# Clear drink dispenser jar with a lid and a tap

## Who needs it
Households and small cafés that serve cold drinks to guests. Guests should see the drink and pour it themselves, without lifting a heavy jug.

## How it is used
- Filled, kept shut in a fridge, then carried to the table.
- Stands free at a table's edge. The guest holds the glass under the spout, below the table top if need be.
- The jar stays covered while guests pour.

## Serving targets
- One filling pours ten 250 ml glasses through the tap, with room left for ice.
- A full jar fills a 250 ml glass within 20 s.
- One finger opens the tap with at most 15 N. It shuts when let go, and can also be left running to fill a jug.
- A shut tap doesn't drip under a full jar.
- Working the tap doesn't tip the jar, down to the last glass.
- With the jar held, the tap's handle bears a 40 N push.

## Lid targets
- Clear opening of at least 85 mm, for ice and a cleaning hand.
- Airtight when shut. It stays in if a full jar is turned over.
- Opens and shuts with wet hands, without tools, with at most 50 N.
- Whatever holds the lid shut stays on the jar when it is open.

## Limits
- Stored size over everything: 350 mm high, 170 mm wide, 250 mm front to back.
- Empty mass at most 1.8 kg.
- Cold drinks, including acidic juices, up to 40 °C. Everything that touches the drink must suit food contact.

## Volume
- 100,000 a year.

# The design

## A low tap at the table's edge

Ten glasses are 2.5 litres, but drink below the tap's inlet never pours. I put the tap's axis 53 mm above the table. Its 10 mm bore then starts at 48 mm, 41.5 mm above the jar's floor. The room inside is about 16,600 mm² in section, so at most 0.7 litre stays behind. A 3.8 litre jar pours about 3.1 litres, which leaves 0.6 for ice.

The spout ends 28.5 mm above the table, so the glass hangs over the edge. A stand that lets a 120 mm glass pass under the spout would lift the jar by some 95 mm, to 411 mm, and break the height limit. Raising only the tap by 95 mm would strand another 1.6 litres.

The body is a rounded square 145 mm wide. It holds about 9% more than a round jar of that width.

## Weight that keeps the jar standing

As it is pressed, the paddle's tip swings to about 107 mm ahead of the base ring, whose outer radius is 55 mm. With the lid off and the drink down at the tap, a glass jar of 1.19 kg standing on that ring tips at (1.19 + 0.7) × 9.8 × 55 / 107 = 9.5 N on the paddle. The same walls in clear plastic would weigh about 0.57 kg and tip at 6 N. Glass it is, with a 2.7 mm wall. A 4 mm wall would add about 0.35 kg and exceed the mass limit.

The paddle itself may take 10 N, so the glass alone isn't enough. A foot, a 1.5 mm steel ring of 99 g, is glued under the base. It reaches forward to the jar's front wall, 72 mm from its axis, and no further, to clear the guest's glass. The same jar then tips at (1.19 + 0.7 + 0.1) × 9.8 × 72 / 90 = 16 N.

This also limits the valve spring: part of its force comes back at the paddle.

## Holding a glass lid that varies in height

The mouth is 95 mm wide, so the lid is 110 mm across. That is too wide for many wet hands to twist, which rules out a screw lid. A plug held only by its gasket fails when the jar is turned over: the drink presses on it with about 17 N and the lid weighs 4 N, while wet fins hold an estimated 12 N.

I use an over-centre wire clamp. A neck wire under a glass bead carries a lever, and the lever carries a bail that lies in a groove across the lid. The bail is formed 3 mm shorter than it sits, so it acts as a spring and follows glass that comes out high or low. It pulls with about 45 N a side.

The lever's bow is 83 mm from the pivots and the bail 16 mm, a ratio of 5.2. The pivots stand 3.2 mm ahead of the upright bail, so its pull holds the lever shut: 90 × 3.2 / 83 = 3.5 N at the bow. The jar's shoulder is the stop. Lever and bail are 2.5 mm half-hard stainless wire. The neck wire is 1.5 mm and annealed, so that it can be twisted tight on any neck.

## Airtight in the fridge, vented at the table

An airtight lid stops the flow. A vent valve would add a part to clean, so the gasket does both jobs. It is a silicone sleeve on the lid's plug with two fins. Pushed home, the upper fin seals all round in the mouth, with 0.7 mm of squeeze on the radius. For pouring, the lid is set on loosely. Its lower fin rests on the lip, 11 mm higher, and a 5 mm notch in that fin lets air in. It overlaps the lip by only 0.7 mm, so I must test that it carries the lid, and stiffen it if it slips in.

## A tap that shuts itself and can be left running

A quarter-turn cock stays where it is left, so it can't shut itself. I use a spring-loaded stem that presses a silicone nose onto a conical seat with a 5.5 mm bore.

The nose is part of a thin cup whose rim is clamped under the bonnet. The cup keeps the drink off the spring and stem. A sliding O-ring would do so too, but its friction would call for a stronger spring.

The spring has 1 mm wire and four active coils at 10.5 mm mean diameter, so its rate is 70,000 / (8 × 10.5³ × 4) = 1.9 N/mm. It gives 10 N shut and 18 N at 4 mm of lift. A full jar lifts the cup with at most 0.3 N (2 kPa on 158 mm²).

The paddle has no fixed pivot. Two cams rock on the bonnet while two pins lift the stem. At full stroke the cams touch 5.7 mm ahead of the pins and 7.6 mm below them. The spring therefore returns the paddle up to a cam friction of about 5.7 / 7.6 = 0.75, less what the pins' own friction takes. Tipped back, the lever passes over its heels and stands on its flat back, which holds the valve open.

## Sealing the hole in the glass

The tap's 16 mm shank passes a 17 mm hole in a 4.5 mm thick flat. A 5 mm silicone washer on each side is squeezed to 4 mm by a hand-tightened nut. The washers seal, keep hard parts off the glass and stop the tap from turning.

## Making 100,000 a year

- **Glass:** the jar is bought blown and drilled, the lid pressed. Both have rounded shapes, but the lid's plug and the jar's mouth have to be held closely to size.
- **Wires:** formed from coil on a CNC former. The valve spring is coiled from stainless spring wire.
- **Foot:** punched from 1.5 mm stainless sheet and tumbled, so that its edges don't scratch the table.
- **Tap body, bonnet and lever:** moulded in ABS and chrome plated, with drafted cores.
- **Stem and nut:** moulded in acetal and polypropylene.
- **Silicone:** gasket and cup are compression moulded; the washers are die-cut from strip.
- **Inner threads:** our moulding shop has no unscrewing cores, so the threads in the bonnet and nut are cut after moulding. Elsewhere they could be moulded.

## Putting it together

1. Lay the foot on a flat plate, run a bead of silicone adhesive round it, set the jar on it and let the adhesive cure.
2. Slip the spring and bonnet over the stem. Push the stem up, slide the lever's pins into its notches and let go.
3. Button the cup onto the stem and screw the bonnet onto the body.
4. Fit the outer washer and pass the shank through the wall. Add the inner washer and nut through the mouth.
5. Twist the neck wire tight under the bead, trim its ends and fold them down.
6. Spring the clamp lever into the neck wire's eyes.
7. Stretch the gasket over the plug and push the lid in. Spring the bail into the lever's eyes, swing it over and clamp.

## Check against the brief

- **Ten glasses and ice:** met, about 3.1 litres pour.
- **Fill time:** to be tested. The seat's bore alone passes about 1.8 l/min at 0.22 m of head (24 mm² × 2.1 m/s × 0.6). The way past the cup takes some of that, so I expect 8 to 15 s.
- **Paddle force:** to be tested, estimated at 4 to 10 N fully pressed, by friction and thumb position.
- **Self-closing, left running:** the geometry gives both, but the return depends on the friction above and is to be tested.
- **No drip:** to be tested; the spring presses with 10 N against the drink's 0.3 N.
- **No tipping:** to be tested. Without the foot a nearly empty jar would tip at about 11 N with its lid on and 9.5 N without, and leaning on the paddle past its stop would tip a full one at about 27 N. The foot raises these to about 18, 16 and 43 N. An empty jar without its lid tips at (1.19 + 0.1) × 9.8 × 72 / 90 = 10 N, which is no more than the paddle's 10 N: if it tips, the valve spring must be lighter. This must be tested, and so must the foot's glue, with 43 N on the paddle of a full jar.
- **40 N push:** open. At the paddle's tip, without cam friction, it puts 40 × 37 / 5.7 = 260 N on the pins, or 29 MPa of plain bending at their roots. The notch effect of the 0.4 mm root radius, about 1.6, makes that 46 MPa, past the yield of ABS, about 40 MPa. Friction lowers the load, but the pins must still get thicker or rounder at the root, and then be tested.
- **Opening:** met, 95 mm against 85 mm.
- **Airtight:** to be tested. The flange's bead is squeezed by only 10%, so the upper fin is the real seal. The sleeve's 0.5 mm stretch needs a plug pressed to size.
- **Turned over:** the bail pulls with 90 N, or 45 N if the neck wire gives, and so holds the lid against 21 N. Its pull on low glass is still to be worked out, and the bail formed shorter if that is too little. Leakage is to be tested.
- **Lid force:** to be tested. High glass may bring 86 N a side, or 2 × 86 × 16 / 83 = 33 N at the bow before friction. Give in the neck wire could halve the normal clamp force, so the first sets must be measured. Pulling the lid out takes an estimated 12 N wet and 35 N dry; suction from chilling a shut jar adds to this and has to be worked out.
- **Fastening stays on the jar:** met, all three wires.
- **Size:** met at 316 mm high, 153 mm over the bail and 227 mm front to back, within 350, 170 and 250 mm.
- **Mass:** to be weighed. The glass is 1,190 + 360 = 1,550 g, the rest adds less than 100 g and the foot 99 g. That leaves 50 g, or 3%, for glass that comes out heavy, so a top weight must be agreed with the glassmakers.
- **Food contact and 40 °C:** to be tested. The silicone is a food grade; the plated ABS and the polypropylene need migration tests with acid, which must cover nickel from the plating.

design.py (build123d, millimetres) builds the pieces and their assembly, and ends with product, the parts list, where each made piece names the folder of its shop programs. Its other words: bodies: what moves as one, the first standing still; joins: how the copies of a body hold; joints: a tree, each at 0 in the pose drawn; after: joints that move first; holds_by: the pair that keeps a setting, or hand, or load; loose: taken away before the rest moves; stops: copies that meet at the end of a range; followers: pushed along until they touch; springs: their two ends; order: each copy with the way it comes from, and how far; show: about six seconds of the product at work; set: formed after fitting; slack: loose by nature, but captive; in_place: wound, tied or threaded where it sits; carries: the load of its use; yearly: how many are made in a year; spec: the ratings, loads, sizes and flows of such a product; lead: screwed in along its way; aside: pushed off its place meanwhile.

FILE: design.py
"""Glass drink dispenser, 3.8 litres, with a wire-clamped lid and a self-closing lever tap."""

from math import asin, cos, degrees, radians, sin, tan

from build123d import *


# Jar: a rounded square that blends into a round neck. Heel and shoulder are Bezier curves of half width, half diagonal and height.
HEIGHT, HALF_WIDTH, HALF_DIAGONAL = 316, 72.5, 78.5
GLASS, BASE, MOUTH_R = 2.7, 5, 47.5  # wall, base and bore
WALL_FOOT, WALL_TOP, NECK_Z, NECK_R = 30, 192, 248, 55
FOOT_R, FOOT_BORE, FOOT_T = 72, 50, 1.5  # a steel ring glued under the base, so that the paddle doesn't tip the jar
HEEL = [(55, 56, FOOT_T), (66, 70, FOOT_T), (HALF_WIDTH, HALF_DIAGONAL, 10), (HALF_WIDTH, HALF_DIAGONAL, WALL_FOOT)]
SHOULDER = [(HALF_WIDTH, HALF_DIAGONAL, WALL_TOP), (HALF_WIDTH, HALF_DIAGONAL, 204), (HALF_WIDTH, HALF_WIDTH, 212),
            (HALF_WIDTH, HALF_WIDTH, 234), (NECK_R + 1, NECK_R + 1, 235), (NECK_R + 1, NECK_R + 1, NECK_Z)]
BEAD_Z, BEAD_R, BEAD_H = 264, 57.5, 3.6
BAND_TOP, THROAT_R = 275, 50.5
LIP_Z, LIP_R, LIP_H = 283.5, 52, 4
PUNT = [(48, 0), (44, 1.2), (36, 1.2), (32, 2.5), (0, 2.5)]  # the ringed base: radius, height
SHIELD = [[(22, 199), (28, 192.5), (34, 183.5), (33.5, 172), (30.5, 163), (32.5, 156.5)],  # degrees from the front, height
          [(32.5, 156.5), (32, 146), (34, 129), (32, 116.5), (24.5, 105), (14, 99.5), (0, 95.5)]]
SHIELD_RIB_R, SHIELD_RIB_H, SEAM_R = 1.5, 0.8, 0.6
TAP_Z = 53
HOLE_D, FLAT_D, FLAT_Y, FLAT_T = 17, 33, -73, 4.5  # tap hole and the flat round it

# Lid and gasket, from the lid's underside
LID_R, WAIST_R, CROWN_R = 55, 50.5, 46
WAIST_FOOT, WAIST_TOP, RIB_TOP, LID_H = 9, 14, 25, 29.5
PLUG_R, PLUG_H, PLUG_BEAD, LID_TOP, GROOVE_R = 43, 19, 1.2, 4, 2.2
GASKET_R, GASKET_H, GASKET_WALL, GASKET_FLANGE, GASKET_FITTED = 50.5, 17, 1.2, 2, 1.8
GASKET_STRETCH = 0.5  # on the radius, over the plug
LIP_BEAD_R, LIP_BEAD, LIP_BEAD_W = 49.5, 0.8, (0.7, 0.3)  # a second seal, on the lip
FINS, FIN_ROOT, FIN_TIP, FIN_SQUEEZE = (-6, -13), 1.3, 0.5, 0.7  # the upper fin seals the mouth; both let go at 12 N wet, 35 N dry
VENT_W = 5  # for pouring the lid is set on loosely: it rests on its lower fin, and a notch in this lets air in
VENT_LIFT = FIN_TIP / 2 - FINS[-1] - GASKET_FITTED
GASKET_BORE = PLUG_R - GASKET_STRETCH
LID_Z = LIP_Z + GASKET_FITTED

# Clamp. It rests past centre, with the bow on the jar's shoulder.
WIRE, NECK_WIRE, EYE_PLAY = 2.5, 1.5, 0.1
TWIST_R, TWIST_PITCH, NECK_BEND, JOG_ANGLE = 0.8, 5.4, 1.6, 10
TWIST_X, TWIST_DROOP, NECK_EYE_H = 56.6, 8, 6.7  # each eye hangs on a twisted stem
TIE_TURNS, TIE_SPREAD = 2, 2  # at the back the ends are twisted together on the jar, until the wire is tight on any neck
TIE_TAIL = 28  # the ends stand out this far for the twisting chuck; the twist is then trimmed and folded down
PIVOT_Y = -3.2  # ahead of the upright bail, which puts the clamp 15 degrees past centre
PIVOT_DROP, PIVOT_GAP = 4.1, 1  # under the neck wire, and from the lever's ends to the glass
CRANK, CRANK_X, CRANK_BEND = 16, 70.5, 9
CLAMP_EYE, CLAMP_EYE_X, CLAMP_EYE_STEP = 3, 72, 1
BOW_SLOPE, BOW_KINK_X, BOW_KINK, BOW_R, BOW_ANGLE = 11.5, 54, 51, 62, 55
BAIL_TIP_X, BAIL_X, BAIL_TOP_X, BAIL_KNEE, KNEE_BEND = 61, 75, 57.5, 19, 15
# The bail is formed 3 shorter than it sits. With its legs against the lever's eyes it pulls about 45 N a side, and the bow lifts at 4 N.
BAIL_PRELOAD, BAIL_FREE = 0.5, (10, 12, -4)  # short of the groove as drawn; degrees of overbend at hooks, knees and corners
NECK_WIRE_Z = BEAD_Z - NECK_WIRE / 2
PIVOT_Z = NECK_WIRE_Z - PIVOT_DROP
CRANK_LEAN = degrees(asin(-PIVOT_Y / CRANK))
EYE_Z = PIVOT_Z - CRANK * cos(radians(CRANK_LEAN))
BAIL_H = HEIGHT - WIRE / 2 - EYE_Z

# Tap body and bonnet, from the seam between them, on the valve's axis
BODY_R, SPOUT_R, SPOUT_Z = 11.8, 7.8, -33.5
BODY_WAIST = [(11.4, -8), (10.2, -14.5), (8.2, -20), (7.4, -25)]
INLET_Z, INLET_L, INLET_R, BLEND = -9, 37, (7.5, 9.3), 0.8
RING_Y, RING_R, RING_W = 21.5, 9.3, 2.4
FLANGE_D, FLANGE_T = 30, 3
SHANK_D, SHANK_L, SHANK_PLAIN, SHANK_TURNS = 16, 23, 8, 8  # thread 16 x 1.5
SPIGOT_D, SPIGOT_H, SPIGOT_THREAD_Z, SPIGOT_TURNS = 20, 4.6, 0.9, 2  # thread 20 x 1.5
PITCH, THREAD_DEPTH, THREAD_CREST, THREAD_PLAY = 1.5, 0.7, 0.3, 0.15  # a 60 degree form for moulding, shallower than ISO metric
INLET_BORE, MOUTH_BORE, SEAT_R, SEAT_Z = 10, 11, 2.75, -19.5
CHAMBER = [(SEAT_R, SEAT_Z), (SEAT_R + 3.8, SEAT_Z + 3.8), (7.8, -10), (8, SPIGOT_H)]
GUIDES, GUIDE_R, GUIDE_T, GUIDE_TOP = 3, 4.5, 1.4, -12.6  # ribs above the seat guide the cup's nose, so that the stem can't cock
BONNET_R, BONNET_H, BONNET_EDGE, BONNET_FLAT, CEILING = 12.5, 9, 8, 10.5, 6
GRIPS, GRIP_H, GRIP_W, GRIP_DEPTH, GRIP_TURN = 8, 4.6, (3.4, 2.2), 0.4, 15
DRAFT = tan(radians(0.6))
FLANGE_BACK = INLET_L + FLANGE_T
SHANK_END = FLANGE_BACK + SHANK_L
SHANK_THREAD_Y = FLANGE_BACK + SHANK_PLAIN + PITCH

# Valve
STEM_D, STEM_TOP, STEM_PLAY = 6, 17.5, 0.3
LIFT, CAM_PLAY, NOTCH_DROP = 4, 0.6, 3.5
COLLAR_Z, SPRING_Z, SHOULDER_D, STEM_WEB = -9.5, -8, 8.4, 1.8
BUTTON = [(0, -16.5), (1.6, -16.5), (2.8, -14.6), (2.8, -14), (1.9, -14), (1.9, COLLAR_Z)]  # on the stem, and its socket in the cup
RIM_R, RIM_T, NOSE_R, NOSE_SQUEEZE = 9.2, 1.8, 4.2, 0.5
CUP_R, CUP_WALL, CUP_FLOOR_Z, CUP_FLOOR_RISE, CUP_BEND = 6.5, 0.6, -11.4, 0.9, 1.5  # a smooth bell, whose floor rolls as the nose rises
SPRING_D, SPRING_WIRE, SPRING_COILS, SPRING_FREE = 11.5, 1, 4, 19.5  # light, so that the paddle doesn't tip a nearly empty jar
SPRING_L = CEILING - SPRING_Z
CUP_INSIDE = [*BUTTON, (NOSE_R - 0.2, COLLAR_Z), (NOSE_R, CUP_FLOOR_Z, 0.4), (CUP_R, CUP_FLOOR_Z + CUP_FLOOR_RISE, CUP_BEND)]

# Tap lever, from the foot of its cheeks
PIN_D, PIN_Z, PIN_PLAY, PIN_ROOT, BOSS_D = 4, 3, 0.3, 0.4, 5.6  # low, so that the spring returns the paddle up to a friction of 0.68
BOSS_X = STEM_D / 2 + PIN_ROOT
LEVER_W, CHEEK_GAP, WINDOW_H, GUSSET_T = 15.4, 8, 10, 1.6
CHEEK = [(8, 11, 3), (2.6, 16.8, 1), (-11, 11, 1.5), (-11, 0, 7.5), (7, 0, 0.9)]
CHEEK_EDGE, CHEEK_RIM, CHEEK_HOLLOW = 0.7, 1.4, 0.7
DIMPLE_Z, DIMPLE_R, DIMPLE_DEPTH = 7.5, 12, 0.5
GUSSET = [(2.3, 17.2), (-2.5, 20.6), (-9, 22.8), (-18, 23.4), (-5, 12.5), (2.8, 15.5)]
PADDLE = [(6, WINDOW_H, 90, 14.6, 3.6), (4.8, 13.5, 53, 14.6, 3.8), (1.6, 17.4, 40, 14.6, 3.6),  # y, z, slope, width, thickness
          (-2.5, 20.5, 27, 14.4, 3.2), (-9, 22.8, 10, 14, 3.3), (-16.5, 23.6, 3, 14.5, 3.6), (-24, 24, 5, 18, 3.8),
          (-29, 24.6, 15, 19, 3.8), (-33.5, 26.2, 31, 15.5, 3.5), (-36.2, 28.2, 45, 9, 2.6), (-37, 29.1, 48, 3, 1.4)]
PAD_R, PAD_H = 2.8, 0.3  # the round ejector pad under the paddle
LEVER_Z = BONNET_H + CAM_PLAY

# Wall joint
WASHER_D, WASHER_T, WASHER_FITTED = 29, 5, 4
NUT_H, NUT_HUB, NUT_FLANGE, NUT_RIBS, NUT_RIB = 9, 21, 2.5, 6, 2.3
TAP_AT = Vector(0, FLAT_Y - WASHER_FITTED - FLANGE_BACK, TAP_Z - INLET_Z)
NUT_Y = FLAT_Y + FLAT_T + WASHER_FITTED
NUT_TURN = 360 * (NUT_Y - TAP_AT.Y - SHANK_THREAD_Y) / PITCH

# Travel in degrees: the paddle pressed, and tipped back; the clamp raised, and thrown over to the back; the bail lying on the shoulder
PRESSED, TIPPED, CLAMP_OPEN, CLAMP_OVER, BAIL_OFF = 53, -87, 80, 227, 104

STANDING = (Align.CENTER, Align.CENTER, Align.MIN)


def round_corners(*corners):
    for u, v, radius in corners:
        fillet(vertices().sort_by_distance((u, v, 0))[0], radius)


def outline(*corners):
    """Adds a polygon to the sketch; a corner's third number is its radius."""
    Polygon(*[c[:2] for c in corners], align=None)
    round_corners(*(c for c in corners if len(c) == 3))


def around(angle, radius, z):
    """A point so many degrees to the right of the front."""
    return Vector(radius * sin(radians(angle)), -radius * cos(radians(angle)), z)


def jar_radius(angle, half_width=HALF_WIDTH, half_diagonal=HALF_DIAGONAL):
    return half_width + (half_diagonal - half_width) * sin(radians(2 * angle)) ** 2


def jar_form(wall=0, base=0):
    """The jar below its neck; with wall and base, the room inside it."""
    def sections(curve, rise):
        rows = [Edge.make_bezier(*curve) @ (k / 8) for k in range(9)]
        rings = [[around(t, jar_radius(t, a, b) - wall, z + rise) for t in range(180, 540, 15)] for a, b, z in rows]
        return [Face(Wire([Edge.make_spline(ring, periodic=True)])) for ring in rings]

    heel, shoulder = sections(HEEL, base), sections(SHOULDER, -wall / 2)
    with BuildPart() as form:
        for part in (heel, [heel[-1], shoulder[0]], shoulder):
            loft(part, clean=False)
    return form.part


def make_jar():
    outside, inside, bore = jar_form(), jar_form(GLASS, BASE), NECK_R - GLASS
    ribs = [Edge.make_spline([around(side * t, jar_radius(t) + SHIELD_RIB_H - SHIELD_RIB_R, z) for t, z in run])
            for run in SHIELD for side in (1, -1)]
    with BuildPart() as jar:
        add(outside)
        add(inside, mode=Mode.SUBTRACT)
        add([Solid.sweep(Wire.make_circle(SHIELD_RIB_R, Plane(rib @ 0, z_dir=rib % 0)), rib) for rib in ribs])
        with Locations([around(t, HALF_DIAGONAL - SEAM_R / 2, WALL_FOOT + 1) for t in (-45, 135)]):  # mould seam
            Cylinder(SEAM_R, WALL_TOP - WALL_FOOT - 2, align=STANDING)
        with Locations((0, 0, NECK_Z)):
            Cylinder(NECK_R - 1, 2 * GLASS, mode=Mode.SUBTRACT)
        with BuildSketch(Plane.XZ):  # neck with bead, band and lip
            outline((bore + 1.2, NECK_Z - 4), (NECK_R, NECK_Z - 4), (NECK_R, BEAD_Z), (BEAD_R, BEAD_Z, 1), (BEAD_R, BEAD_Z + BEAD_H, 1.8),
                    (NECK_R, BEAD_Z + BEAD_H, 0.5), (NECK_R, BAND_TOP, 2), (THROAT_R, BAND_TOP, 1.5), (THROAT_R, LIP_Z - LIP_H),
                    (LIP_R, LIP_Z - LIP_H + 1, 1), (LIP_R, LIP_Z, 1.5), (MOUTH_R, LIP_Z, 1), (MOUTH_R, BEAD_Z + 2, 4),
                    (bore, BEAD_Z - 4, 4), (bore, NECK_Z, 8))
        revolve()
        with BuildSketch(Plane.XZ):
            with Locations((0, FOOT_T)):
                outline((0, 0), *PUNT)
        revolve(mode=Mode.SUBTRACT)
        with Locations(Plane((0, FLAT_Y + FLAT_T / 2, TAP_Z), z_dir=(0, -1, 0))):
            Cylinder(FLAT_D / 2, FLAT_T)
            Cylinder(HOLE_D / 2, 2 * FLAT_T, mode=Mode.SUBTRACT)
    return jar.part


def make_foot():
    with BuildPart() as foot:
        Cylinder(FOOT_R, FOOT_T, align=STANDING)
        Hole(FOOT_BORE)
    return foot.part


def make_lid():
    bore, bead = PLUG_R - GLASS, PLUG_R + PLUG_BEAD
    with BuildPart() as lid:
        with BuildSketch(Plane.XZ):
            outline((bore, -PLUG_H, 1), (bead, -PLUG_H, 1), (bead, -GASKET_H), (PLUG_R, -GASKET_H), (PLUG_R, 0), (LID_R, 0, 3.5),
                    (LID_R, WAIST_FOOT, 3), (WAIST_R, WAIST_FOOT, 1), (WAIST_R, WAIST_TOP, 1), (LID_R, WAIST_TOP, 3), (LID_R, RIB_TOP, 7.5),
                    (CROWN_R, RIB_TOP, 1), (CROWN_R, LID_H, 2), (0, LID_H), (0, LID_H - LID_TOP), (bore - 1, LID_H - LID_TOP, 5))
        revolve()
        with Locations((0, 0, HEIGHT - WIRE + BAIL_PRELOAD + GROOVE_R - LID_Z)):  # groove for the bail
            Cylinder(GROOVE_R, 2 * LID_R, rotation=(0, 90, 0), mode=Mode.SUBTRACT)
    return lid.part


def make_lid_gasket():
    root, tip, flat = GASKET_BORE + GASKET_WALL, MOUTH_R + FIN_SQUEEZE - GASKET_STRETCH, LIP_BEAD - GASKET_FLANGE
    foot, crest = (w / 2 for w in LIP_BEAD_W)
    with BuildPart() as gasket:
        with BuildSketch(Plane.XZ):
            with Locations([(0, z) for z in FINS]):
                outline((root, -FIN_ROOT / 2), (tip, -FIN_TIP / 2), (tip, FIN_TIP / 2), (root, FIN_ROOT / 2))
        revolve()
        with Locations((0, root, FINS[-1])):  # vent, at the back
            Box(VENT_W, 10, 2 * FIN_ROOT, mode=Mode.SUBTRACT)
        with BuildSketch(Plane.XZ):  # sleeve, flange and sealing bead
            outline((GASKET_BORE, 0), (GASKET_BORE, -GASKET_H), (root, -GASKET_H), (root, flat), (LIP_BEAD_R - foot, flat),
                    (LIP_BEAD_R - crest, -GASKET_FLANGE), (LIP_BEAD_R + crest, -GASKET_FLANGE), (LIP_BEAD_R + foot, flat),
                    (GASKET_R, flat), (GASKET_R, 0))
        revolve()
    return gasket.part


def wire_path(corners):
    """Straights and arcs through a wire's corners: x, y, z, bend radius."""
    points, path = [Vector(c[:3]) for c in corners], []
    here = points[0]
    for before, corner, after, (*_, radius) in zip(points, points[1:], points[2:], corners[1:]):
        way_in, way_out = (corner - before).normalized(), (after - corner).normalized()
        reach = radius * tan(radians(way_in.get_angle(way_out) / 2))
        start, end = corner - way_in * reach, corner + way_out * reach
        if (start - here).length > 0.001:
            path.append(Edge.make_line(here, start))
        path.append(Edge.make_tangent_arc(start, way_in, end))
        here = end
    return path + [Edge.make_line(here, points[-1])]


def bent_wire(corners, d):
    path = wire_path(corners)
    with BuildPart() as wire:
        with BuildSketch(Plane(path[0] @ 0, z_dir=path[0] % 0)):
            Circle(d / 2)
        sweep(path=Wire(path))
    return wire.part


def mirrored(corners):
    return [(-x, y, z, r) for x, y, z, r in reversed(corners)]


def twist(plane, turns, first, last):
    """Two strands wound round the plane's z, from where they first cross; first and last: how far their ends spread along its y."""
    square, step = [(1, -1), (1, 1), (-1, 1), (-1, -1)], TWIST_PITCH / 4
    strand = [Vector(*square[k % 4]) * TWIST_R + (0, 0, (k - 0.5) * step) for k in range(round(4 * turns) + 2)]
    for end, inner, spread in ((0, 1, first), (-1, -2, last)):
        strand[end] += (strand[end] - strand[inner]) * (spread / TWIST_R - 1) / 2
    return [[(*plane.from_local_coords((side * x, side * y, z)), NECK_BEND) for x, y, z in strand] for side in (1, -1)]


def neck_wire_corners(tied=True):
    """Round the neck, with a twisted eye on each side. Its ends meet at the back, and stand out radially until they are tied."""
    ring, half = NECK_R + NECK_WIRE / 2, (WIRE + NECK_WIRE) / 2 + EYE_PLAY
    eye_angle = 90 + degrees(asin(PIVOT_Y / ring))

    def jog(angle, run):
        return *(around(angle, ring, 0) + around(angle + 90, run, 0)), 3 * NECK_BEND

    def arc(start, end):
        return jog(start, -2), (*around((start + end) / 2, ring / cos(radians(end - start) / 2), 0), ring), jog(end, 2)

    stem = Plane((TWIST_X, PIVOT_Y, -TWIST_R), x_dir=(0, 0, 1), z_dir=(1, 0, 0)).rotated((0, TWIST_DROOP, 0))
    back, front = twist(stem, 0.5, TWIST_R, half)
    loop = [(x, y, -NECK_EYE_H, half - EYE_PLAY) for x, y, *_ in (front[-1], back[-1])]
    side = [*front, *loop, *reversed(back), *arc(eye_angle + JOG_ANGLE, 180 - JOG_ANGLE)]
    tie = Plane((0, ring + TWIST_R, -TIE_SPREAD * TWIST_PITCH / (8 * TWIST_R)), x_dir=(0, 1, 0), z_dir=(0, 0, -1))
    ends = twist(tie, TIE_TURNS, TIE_SPREAD, TWIST_R)
    if not tied:
        ends = [[root, (root[0], ring + TIE_TAIL, 0, 0)] for root, *_ in ends]
    return [*reversed(ends[0]), *mirrored(side), *arc(JOG_ANGLE - eye_angle, eye_angle - JOG_ANGLE), *side, *ends[1]]


def clamp_lever_corners():
    """From the pivot down to an eye, once round the bail's end, and forward into the bow."""
    drop = CRANK + CLAMP_EYE - WIRE - EYE_PLAY  # the bail pulls against the top of the eye
    lead = degrees(asin(CLAMP_EYE / drop))
    bend = (270 + lead + BOW_SLOPE) / 3
    reach = CLAMP_EYE / cos(radians(bend / 2))
    angles = [radians(bend * (k + 0.5) - lead) for k in range(3)]
    eye = [(CLAMP_EYE_X - k * CLAMP_EYE_STEP, -reach * cos(a), -drop - reach * sin(a), CLAMP_EYE) for k, a in enumerate(angles)]

    def bow(x, run, radius):
        return x, eye[-1][1] - run * cos(radians(BOW_SLOPE)), eye[-1][2] - run * sin(radians(BOW_SLOPE)), radius

    half = [(NECK_R + PIVOT_GAP, 0, 0, 0), (CRANK_X, 0, 0, CRANK_BEND), *eye, bow(BOW_KINK_X, BOW_KINK, KNEE_BEND)]
    return [*half, bow(0, BOW_KINK + BOW_KINK_X * tan(radians(BOW_ANGLE)), BOW_R), *mirrored(half)]


def bail_corners():
    half = [(BAIL_TIP_X, 0, 0, 0), (BAIL_X, 0, 0, 3), (BAIL_X, 0, BAIL_KNEE, KNEE_BEND), (BAIL_TOP_X, 0, BAIL_H, 4)]
    return half + mirrored(half)


def make_neck_wire(tied=True):
    return bent_wire(neck_wire_corners(tied), NECK_WIRE)


def make_clamp_lever():
    return bent_wire(clamp_lever_corners(), WIRE)


def make_bail():
    return bent_wire(bail_corners(), WIRE)


def thread(d, start, turns, play=0):
    """Half turns of a right-hand thread about z, from +y at the height start; with play, the groove that it runs in."""
    root, crest, top = d / 2 - THREAD_DEPTH - 0.1, d / 2 + play, (THREAD_CREST + play) / 2
    foot = top + (crest - root) * tan(radians(30))
    with BuildPart() as half:
        with BuildSketch(Plane.XZ):
            outline((root, -foot), (crest, -top), (crest - 2 * top * DRAFT, top), (root, foot))
        sweep(path=Edge.make_helix(PITCH, PITCH / 2, d / 2), is_frenet=True)
    return [Location((0, 0, start + k * PITCH / 2), (0, 0, 90 + 180 * k)) * half.part for k in range(round(2 * turns))]


def thread_bore(d):
    return d / 2 - THREAD_DEPTH + THREAD_PLAY

def tap_cores():
    """The valve chamber with its seat and guides, the spout's bore and the inlet's bore."""
    with BuildPart() as guide:
        with BuildSketch(Plane.XY.offset(SEAT_Z)):
            with Locations((0, -GUIDE_R)):
                Rectangle(GUIDE_T, BODY_R, align=(Align.CENTER, Align.MAX))
        extrude(amount=GUIDE_TOP - SEAT_Z, taper=0.6)
        fillet(edges().sort_by_distance((0, 0, GUIDE_TOP))[0], 0.5)
    with BuildPart() as chamber:
        with BuildSketch(Plane.XZ):
            outline((0, SEAT_Z), *CHAMBER, (0, SPIGOT_H))
        revolve()
        with PolarLocations(0, GUIDES):
            add(guide.part, mode=Mode.SUBTRACT)
    with BuildPart() as spout:
        with BuildSketch(Plane.XZ):
            outline((0, SPOUT_Z), (MOUTH_BORE / 2, SPOUT_Z), (MOUTH_BORE / 2 - 0.3, SEAT_Z - 1.5, 1), (SEAT_R + 0.1, SEAT_Z - 1),
                    (SEAT_R, SEAT_Z), (0, SEAT_Z))
        revolve()
    with BuildPart() as inlet:
        with Locations(Plane((0, 0, INLET_Z), z_dir=(0, 1, 0))):
            Cone(INLET_BORE / 2, INLET_BORE / 2 + SHANK_END * DRAFT, SHANK_END, align=STANDING)
    return chamber.part, spout.part, inlet.part

def make_tap_body():
    spigot, shank, plain = SPIGOT_D / 2 - THREAD_DEPTH, SHANK_D / 2 - THREAD_DEPTH, FLANGE_BACK + SHANK_PLAIN
    along_inlet = Location((0, 0, INLET_Z), (-90, 0, 0))
    threads = thread(SPIGOT_D, SPIGOT_THREAD_Z, SPIGOT_TURNS) + [along_inlet * t for t in thread(SHANK_D, SHANK_THREAD_Y, SHANK_TURNS)]
    cores = tap_cores()
    with BuildPart() as body:
        with BuildSketch(Plane.XZ):  # valve housing and spout
            with BuildLine():
                Spline((BODY_R, 0), *BODY_WAIST, (SPOUT_R, SPOUT_Z))
                Polyline((SPOUT_R, SPOUT_Z), (0, SPOUT_Z), (0, SPIGOT_H), (spigot, SPIGOT_H), (spigot, 0), (BODY_R, 0))
            make_face()
            round_corners((SPOUT_R, SPOUT_Z, 0.8), (BODY_R, 0, 0.3))
        revolve()
        with BuildSketch(Plane.XY.offset(INLET_Z)):  # inlet, flange and shank; their end faces lean for draft
            outline((0, 0), (INLET_R[0], 0), (INLET_R[1], INLET_L, 0.5), (FLANGE_D / 2, INLET_L + 0.3, 1.2), (FLANGE_D / 2, FLANGE_BACK - 0.2),
                    (SHANK_D / 2, FLANGE_BACK), (SHANK_D / 2, plain), (shank, plain + THREAD_DEPTH), (shank, SHANK_END - 0.1),
                    (INLET_BORE / 2, SHANK_END), (0, SHANK_END))
            with Locations((RING_R - RING_W / 2, RING_Y)):
                Circle(RING_W / 2)
        revolve(axis=Axis((0, 0, INLET_Z), (0, 1, 0)))
        fillet(edges(Select.NEW).filter_by(GeomType.BSPLINE).filter_by_position(Axis.Y, 0, BODY_R + 1), BLEND)
        add(threads)
        add(cores, mode=Mode.SUBTRACT)
    return body.part


def make_bonnet(threaded=True):
    hole, bore = (STEM_D + STEM_PLAY) / 2, thread_bore(SPIGOT_D)
    groove = thread(SPIGOT_D, SPIGOT_THREAD_Z - 2 * PITCH, SPIGOT_TURNS + 2.5, THREAD_PLAY)
    with BuildPart() as grip:
        with BuildSketch(Plane.XZ.offset(BODY_R - GRIP_DEPTH).rotated((3, 0, 0))):
            outline((-GRIP_W[0] / 2, -0.5), (GRIP_W[0] / 2, -0.5), (GRIP_W[1] / 2, GRIP_H), (-GRIP_W[1] / 2, GRIP_H))
        extrude(amount=2)
    with BuildPart() as bonnet:
        with BuildSketch(Plane.XZ):
            outline((bore + THREAD_DEPTH, 0), (BODY_R + 0.1, 0, 0.3), (BONNET_R, BONNET_EDGE, 0.6), (BONNET_FLAT, BONNET_H, 3),
                    (hole, BONNET_H), (hole, CEILING), (bore, CEILING), (bore + CEILING * DRAFT, THREAD_DEPTH))
        revolve()
        with PolarLocations(0, GRIPS, GRIP_TURN):
            add(grip.part, mode=Mode.SUBTRACT)
        if threaded:  # cut after moulding, for want of an unscrewing core
            add(groove, mode=Mode.SUBTRACT)
    return bonnet.part


def cheek_gap(back):
    """The room between the cheeks, drafted to the front, or to the back below the paddle's root."""
    way, near, top = (1, 0, WINDOW_H) if back else (-1, 12, 30)
    side = [(CHEEK_GAP / 2 + way * y * DRAFT, y) for y in (near, way * 60)]
    with BuildPart() as gap:
        with BuildSketch(Plane.XY.offset(top)):
            outline(*side, *[(-x, y) for x, y in reversed(side)])
        extrude(amount=top + 5, dir=(0, 0, -1))
    return gap.part


def make_tap_lever():
    gaps, tip, root = [cheek_gap(back) for back in (False, True)], (STEM_WEB + PIN_PLAY) / 2, CHEEK_GAP / 2 + 1
    with BuildPart() as lever:
        with BuildSketch(Plane.YZ) as cheek:  # the cam
            outline(*CHEEK)
        extrude(amount=LEVER_W / 2)
        fillet(faces().sort_by(Axis.X)[-1].edges(), CHEEK_EDGE)
        with BuildSketch(Plane.YZ.offset(LEVER_W / 2)):
            add(cheek.sketch_local)
            offset(amount=-CHEEK_RIM, kind=Kind.INTERSECTION)
        extrude(amount=-CHEEK_HOLLOW, taper=20, mode=Mode.SUBTRACT)
        with Locations((LEVER_W / 2 - CHEEK_HOLLOW - DIMPLE_DEPTH + DIMPLE_R, 0, DIMPLE_Z)):
            Sphere(DIMPLE_R, mode=Mode.SUBTRACT)
        with BuildSketch(Plane.YZ):
            outline(*GUSSET)
        extrude(amount=CHEEK_GAP / 2 + GUSSET_T)
        add(gaps, mode=Mode.SUBTRACT)
        with BuildSketch(Plane.XY.offset(PIN_Z)):  # the pin that lifts the stem, on its boss
            outline((tip, 0), (tip, PIN_D / 2, 0.2), (BOSS_X, PIN_D / 2, PIN_ROOT), (BOSS_X, BOSS_D / 2), (root, BOSS_D / 2), (root, 0))
        revolve(axis=Axis((0, 0, PIN_Z), (1, 0, 0)))
        mirror(about=Plane.YZ)
        for y, z, slope, width, thickness in PADDLE:
            with BuildSketch(Plane((0, y, z), x_dir=(1, 0, 0), z_dir=(0, -cos(radians(slope)), sin(radians(slope))))):
                Ellipse(width / 2, thickness / 2)
        loft()
        y, z, slope, _, thickness = PADDLE[2]
        with BuildSketch(Plane((0, y, z), z_dir=(0, -sin(radians(slope)), -cos(radians(slope))))):
            Circle(PAD_R)
        extrude(amount=thickness / 2 + PAD_H, taper=30)
    return lever.part


def make_stem():
    stop, pin, notch = CEILING - LIFT, LEVER_Z + PIN_Z, PIN_D + PIN_PLAY
    with BuildPart() as stem:
        with BuildSketch(Plane.XZ):
            outline(*BUTTON, (SPRING_D / 2, COLLAR_Z), (SPRING_D / 2, SPRING_Z), (SHOULDER_D / 2, SPRING_Z, 0.2), (SHOULDER_D / 2, stop),
                    (STEM_D / 2, stop), (STEM_D / 2, STEM_TOP, 0.4), (0, STEM_TOP))
        revolve()
        with BuildSketch(Plane.YZ.offset(STEM_WEB / 2)):  # a hooked notch for each of the lever's pins, and coring below it
            with Locations((0, pin - NOTCH_DROP / 2)):
                SlotCenterToCenter(NOTCH_DROP, notch, rotation=90)
            with Locations((STEM_D / 2, pin - NOTCH_DROP)):
                Rectangle(STEM_D, notch)
            for low, high, d in ((SPRING_Z + 0.5, stop - 1.5, SHOULDER_D), (stop + 0.5, CEILING - 0.5, STEM_D)):
                with Locations((0, (low + high) / 2)):
                    RectangleRounded(d / 2, high - low, 0.8)
        pockets = extrude(amount=SHOULDER_D / 2, mode=Mode.SUBTRACT)
        mirror(pockets, about=Plane.YZ, mode=Mode.SUBTRACT)
    return stem.part


def make_seat_cup():
    rim, tip, floor = (SPIGOT_H + CEILING - RIM_T) / 2, SEAT_Z - NOSE_SQUEEZE, CUP_FLOOR_Z - CUP_WALL
    with BuildPart() as cup:
        with BuildSketch(Plane.XZ):  # nose, floor, wall and rim
            outline((0, tip), (SEAT_R, tip), (NOSE_R, tip + NOSE_R - SEAT_R), (NOSE_R, floor, 0.4),
                    (CUP_R + CUP_WALL, floor + CUP_FLOOR_RISE + CUP_WALL / 4, CUP_BEND + CUP_WALL), (CUP_R + CUP_WALL, rim, 0.4),
                    (RIM_R, rim), (RIM_R, rim + RIM_T), (CUP_R, rim + RIM_T), *reversed(CUP_INSIDE))
        revolve()
    return cup.part


def make_spring():
    with BuildPart() as spring:
        Cylinder(SPRING_D / 2, SPRING_L, align=STANDING)
        Hole(SPRING_D / 2 - SPRING_WIRE)
    return spring.part


def make_wall_washer():
    with BuildPart() as washer:
        Cylinder(WASHER_D / 2, WASHER_T, align=STANDING)
        Hole(SHANK_D / 2)
    return washer.part


def make_nut(threaded=True):
    bore, groove = thread_bore(SHANK_D), thread(SHANK_D, -PITCH, NUT_H / PITCH + 2, THREAD_PLAY)
    with BuildPart() as nut:
        with BuildSketch():
            Circle(WASHER_D / 2)
        extrude(amount=NUT_FLANGE, taper=1)
        with BuildSketch():  # hub with finger ribs
            Circle(NUT_HUB / 2)
            with PolarLocations(0, NUT_RIBS // 2, angular_range=180):
                SlotOverall(WASHER_D - 1.5, NUT_RIB)
            fillet([v for v in vertices() if abs(Vector(v).length - NUT_HUB / 2) < 0.01], 1)
        extrude(amount=NUT_H, taper=1)
        fillet(edges(Select.NEW).filter_by_position(Axis.Z, NUT_FLANGE - 0.1, NUT_FLANGE + 0.1), 0.6)
        Cone(bore + NUT_H * DRAFT, bore, NUT_H, align=STANDING, mode=Mode.SUBTRACT)
        Cone(bore + THREAD_DEPTH + 0.1, 0, bore + THREAD_DEPTH + 0.1, align=STANDING, mode=Mode.SUBTRACT)  # lead-in
        if threaded:  # cut after moulding, for want of an unscrewing core
            add(groove, mode=Mode.SUBTRACT)
    return nut.part


def on_tap(y, z):
    return list(TAP_AT + Vector(0, y, z))


if __name__ == "__main__":
    tap, inward = Location(TAP_AT), Location((0, 0, TAP_Z), (-90, 0, 0))
    washer, squeeze = make_wall_washer(), (WASHER_T - WASHER_FITTED) / 2
    assembly = Compound(children=[
        Location() * make_jar(),  # Jar-1
        Location() * make_foot(),  # Foot-1
        Pos(0, 0, LID_Z) * make_lid(),  # Lid-1
        Pos(0, 0, LID_Z) * make_lid_gasket(),  # Lid gasket-1
        Pos(0, 0, NECK_WIRE_Z) * make_neck_wire(),  # Neck wire-1
        Location((0, PIVOT_Y, PIVOT_Z), (CRANK_LEAN, 0, 0)) * make_clamp_lever(),  # Clamp lever-1
        Pos(0, 0, EYE_Z) * make_bail(),  # Bail-1
        tap * make_tap_body(),  # Tap body-1
        tap * make_bonnet(),  # Bonnet-1
        tap * Pos(0, 0, LEVER_Z) * make_tap_lever(),  # Tap lever-1
        tap * make_stem(),  # Stem-1
        tap * make_seat_cup(),  # Seat cup-1
        tap * Pos(0, 0, SPRING_Z) * make_spring(),  # Spring-1
        Pos(0, FLAT_Y + squeeze - WASHER_T, 0) * inward * washer,  # Wall washer-1
        Pos(0, FLAT_Y + FLAT_T - squeeze, 0) * inward * washer,  # Wall washer-2
        Pos(0, NUT_Y, 0) * inward * Rot(0, 0, NUT_TURN) * make_nut(),  # Nut-1
    ])

# Bail and clamp lever are of half-hard wire (yield 800 MPa), and the silicone is a platinum-cured food grade; both go by their plain names
STAINLESS_WIRE = {"material": "stainless steel 304", "finish": "stainless steel", "flexible": True}
CHROMED = {"material": "ABS", "finish": "chrome"}
SILICONE = {"material": "silicone", "finish": "#a9a9ad plastic"}
OPENING = [{"clamp": 0, "bail": 0}, {"clamp": 45, "bail": 35}, {"clamp": CLAMP_OPEN, "bail": BAIL_OFF}, {"clamp": 0, "bail": BAIL_OFF}]

product = {
    "name": "Glass drink dispenser",
    "yearly": 100000,
    "pieces": {
        "Jar": {"bought": "blown glass jar 3.8 l, drilled 17", "material": "glass", "finish": "clear", "grams": 1190},
        "Foot": {"folder": "foot", "material": "stainless steel 304", "finish": "stainless steel"},
        "Lid": {"bought": "pressed glass lid 110", "material": "glass", "finish": "clear", "grams": 360},
        "Lid gasket": {"folder": "lid_gasket", **SILICONE},
        "Neck wire": {"folder": "neck_wire", **STAINLESS_WIRE, "set": True},
        "Clamp lever": {"folder": "clamp_lever", **STAINLESS_WIRE},
        "Bail": {"folder": "bail", **STAINLESS_WIRE},
        "Tap body": {"folder": "tap_body", **CHROMED},
        "Bonnet": {"folder": "bonnet", **CHROMED},
        "Tap lever": {"folder": "tap_lever", **CHROMED},
        "Stem": {"folder": "stem", "material": "acetal (POM)", "finish": "dark grey plastic"},
        "Seat cup": {"folder": "seat_cup", **SILICONE},
        "Spring": {"folder": "spring", "material": "stainless steel 304", "finish": "stainless steel"},
        "Wall washer": {"folder": "wall_washer", **SILICONE},
        "Nut": {"folder": "nut", "material": "PP", "finish": "white plastic"},
    },
    "bodies": {"jar": ["Jar-1"], "lid": ["Lid-1", "Lid gasket-1"], "clamp": ["Clamp lever-1"], "bail": ["Bail-1"],
               "stem": ["Stem-1", "Seat cup-1"],  # only the cup's nose moves with the stem; its rim stays clamped under the bonnet
               "paddle": ["Tap lever-1"]},
    "joins": [["Foot-1", "Jar-1", "glue"],
              ["Neck wire-1", "Jar-1", "tie"],  # one turn under the bead, its ends twisted together
              ["Lid gasket-1", "Lid-1", "snap"], ["Seat cup-1", "Stem-1", "snap"]],
    "joints": [
        # The stem's stop ends both ways. Pressed, the paddle springs back; tipped back, it stands on its flat back and keeps the tap open.
        {"name": "paddle", "type": "hinge", "on": "stem", "moves": "paddle", "at": on_tap(0, LEVER_Z + PIN_Z), "axis": [1, 0, 0],
         "range": [TIPPED, PRESSED]},
        # The stem is round, so a hand can also swivel it with the paddle, against the grip of cup and spring
        {"name": "stem", "type": "slide", "on": "jar", "moves": "stem", "at": on_tap(0, BONNET_H), "axis": [0, 0, 1], "range": [0, LIFT]},
        # Shut, the bail's pull holds the clamp past centre, and the hand only holds it raised. The bail swivels as it rises
        {"name": "clamp", "type": "hinge", "on": "jar", "moves": "clamp", "at": [0, PIVOT_Y, PIVOT_Z], "axis": [-1, 0, 0],
         "range": [0, CLAMP_OVER], "holds_by": "hand", "after": {"bail": BAIL_OFF}},
        # The bail is slack only while the clamp is raised or the bail is off the lid; shut, it is taut in the groove
        {"name": "bail", "type": "hinge", "on": "clamp", "moves": "bail", "at": [0, 0, EYE_Z], "axis": [1, 0, 0], "slack": True},
        # The lid is loose only once unclamped: it then sticks in the mouth by the gasket's fins, and pulls right out
        {"name": "lid", "type": "slide", "on": "jar", "moves": "lid", "at": [0, 0, LID_Z], "axis": [0, 0, 1],
         "range": [0, 90], "loose": True, "after": OPENING[-1]},
    ],
    "stops": [{"joint": "clamp", "at": 0, "between": ["Clamp lever-1", "Jar-1"]},
              {"joint": "clamp", "at": CLAMP_OVER, "between": ["Bail-1", "Jar-1"]},
              {"joint": "stem", "at": 0, "between": ["Seat cup-1", "Tap body-1"]},
              {"joint": "stem", "at": LIFT, "between": ["Stem-1", "Bonnet-1"]}],
    "followers": [{"joint": "stem", "between": ["Tap lever-1", "Bonnet-1"], "toward": -1}],
    "springs": [{"copy": "Spring-1", "from": ["stem", on_tap(0, SPRING_Z)], "to": ["jar", on_tap(0, CEILING)]},
                {"copy": "Seat cup-1", "from": ["stem", on_tap(0, SEAT_Z)], "to": ["jar", on_tap(0, CEILING)]}],
    "order": [
        {"put": ["Foot-1"]},
        {"put": ["Jar-1"], "from": [0, 0, 1], "travel": 30},
        {"group": "valve", "steps": [
            {"put": ["Stem-1"]},
            {"put": ["Spring-1"], "from": [0, 0, 1], "travel": 30},
            {"put": ["Bonnet-1"], "from": [0, 0, 1], "travel": 20},
            {"put": ["Tap lever-1"], "from": [0, 1, 0], "travel": 20, "aside": {"Stem-1": [0, 0, NOTCH_DROP]}},
            {"put": ["Seat cup-1"], "from": [0, 0, -1], "travel": 30}]},
        {"group": "tap", "steps": [
            {"put": ["Tap body-1"]},
            {"put": ["@valve"], "path": [[0, 0, 4 * PITCH], [0, 0, 25]], "lead": PITCH, "at": on_tap(0, 0)},
            {"put": ["Wall washer-1"], "from": [0, 1, 0], "travel": 30}]},
        {"put": ["@tap"], "from": [0, -1, 0], "travel": 30},
        {"put": ["Wall washer-2"], "path": [[0, 60, 0], [0, 0, 260]]},
        {"put": ["Nut-1"], "path": [[0, SHANK_TURNS * PITCH, 0], [0, 45, 0], [0, 0, 260]], "lead": PITCH, "at": on_tap(0, INLET_Z)},
        {"put": ["Neck wire-1"], "in_place": "tied"},  # opened round the neck, then its ends are twisted tight, trimmed and folded down
        {"put": ["Clamp lever-1"], "from": [0, -1, 0], "travel": 90},  # spread, so that its ends enter their eyes from the sides
        {"group": "lid", "steps": [{"put": ["Lid-1"]}, {"put": ["Lid gasket-1"], "from": [0, 0, -1], "travel": 25}]},
        {"put": ["@lid"], "from": [0, 0, 1], "travel": 30},
        {"put": ["Bail-1"], "from": [0, 0, 1], "travel": 80},  # spread into the raised lever's eyes, then swung on and clamped
    ],
    "show": [*[{"move": pose, "seconds": 0.4} for pose in OPENING[1:]],
             {"move": {"lid": 50}, "seconds": 0.7}, {"move": {"lid": VENT_LIFT}, "seconds": 0.7},
             {"move": {"paddle": PRESSED}, "seconds": 1.2}, {"move": {"paddle": 0}, "seconds": 0.7}, {"move": {"lid": 0}, "seconds": 0.3},
             *[{"move": pose, "seconds": 0.4} for pose in OPENING[-2::-1]]],
    "carries": [{"on": ["Jar-1"], "newtons": 38}],
    "spec": {"size": [None, None, HEIGHT], "grams": 1724,
             "work": [{"drive": "paddle", "by": "finger", "out": "stem", "travel": 4}],
             "loads": [{"joint": "paddle", "newtons": 40}, {"in": "Tap body-1", "bar": 0.04}],
             "flows": [{"of": "water", "bar": 0.04, "in": on_tap(SHANK_END - 2, INLET_Z), "out": on_tap(0, SPOUT_Z + 2),
                        "open": {"paddle": PRESSED}, "shut": {"paddle": 0}, "bore": 5},
                       {"of": "air", "bar": 0.02, "in": [0, MOUTH_R - 1.5, LIP_Z], "out": [0, MOUTH_R - 1.5, LID_Z - PLUG_H],
                        "open": {**OPENING[-1], "lid": VENT_LIFT}, "shut": {"lid": 0}, "bore": 1.5}]},
}
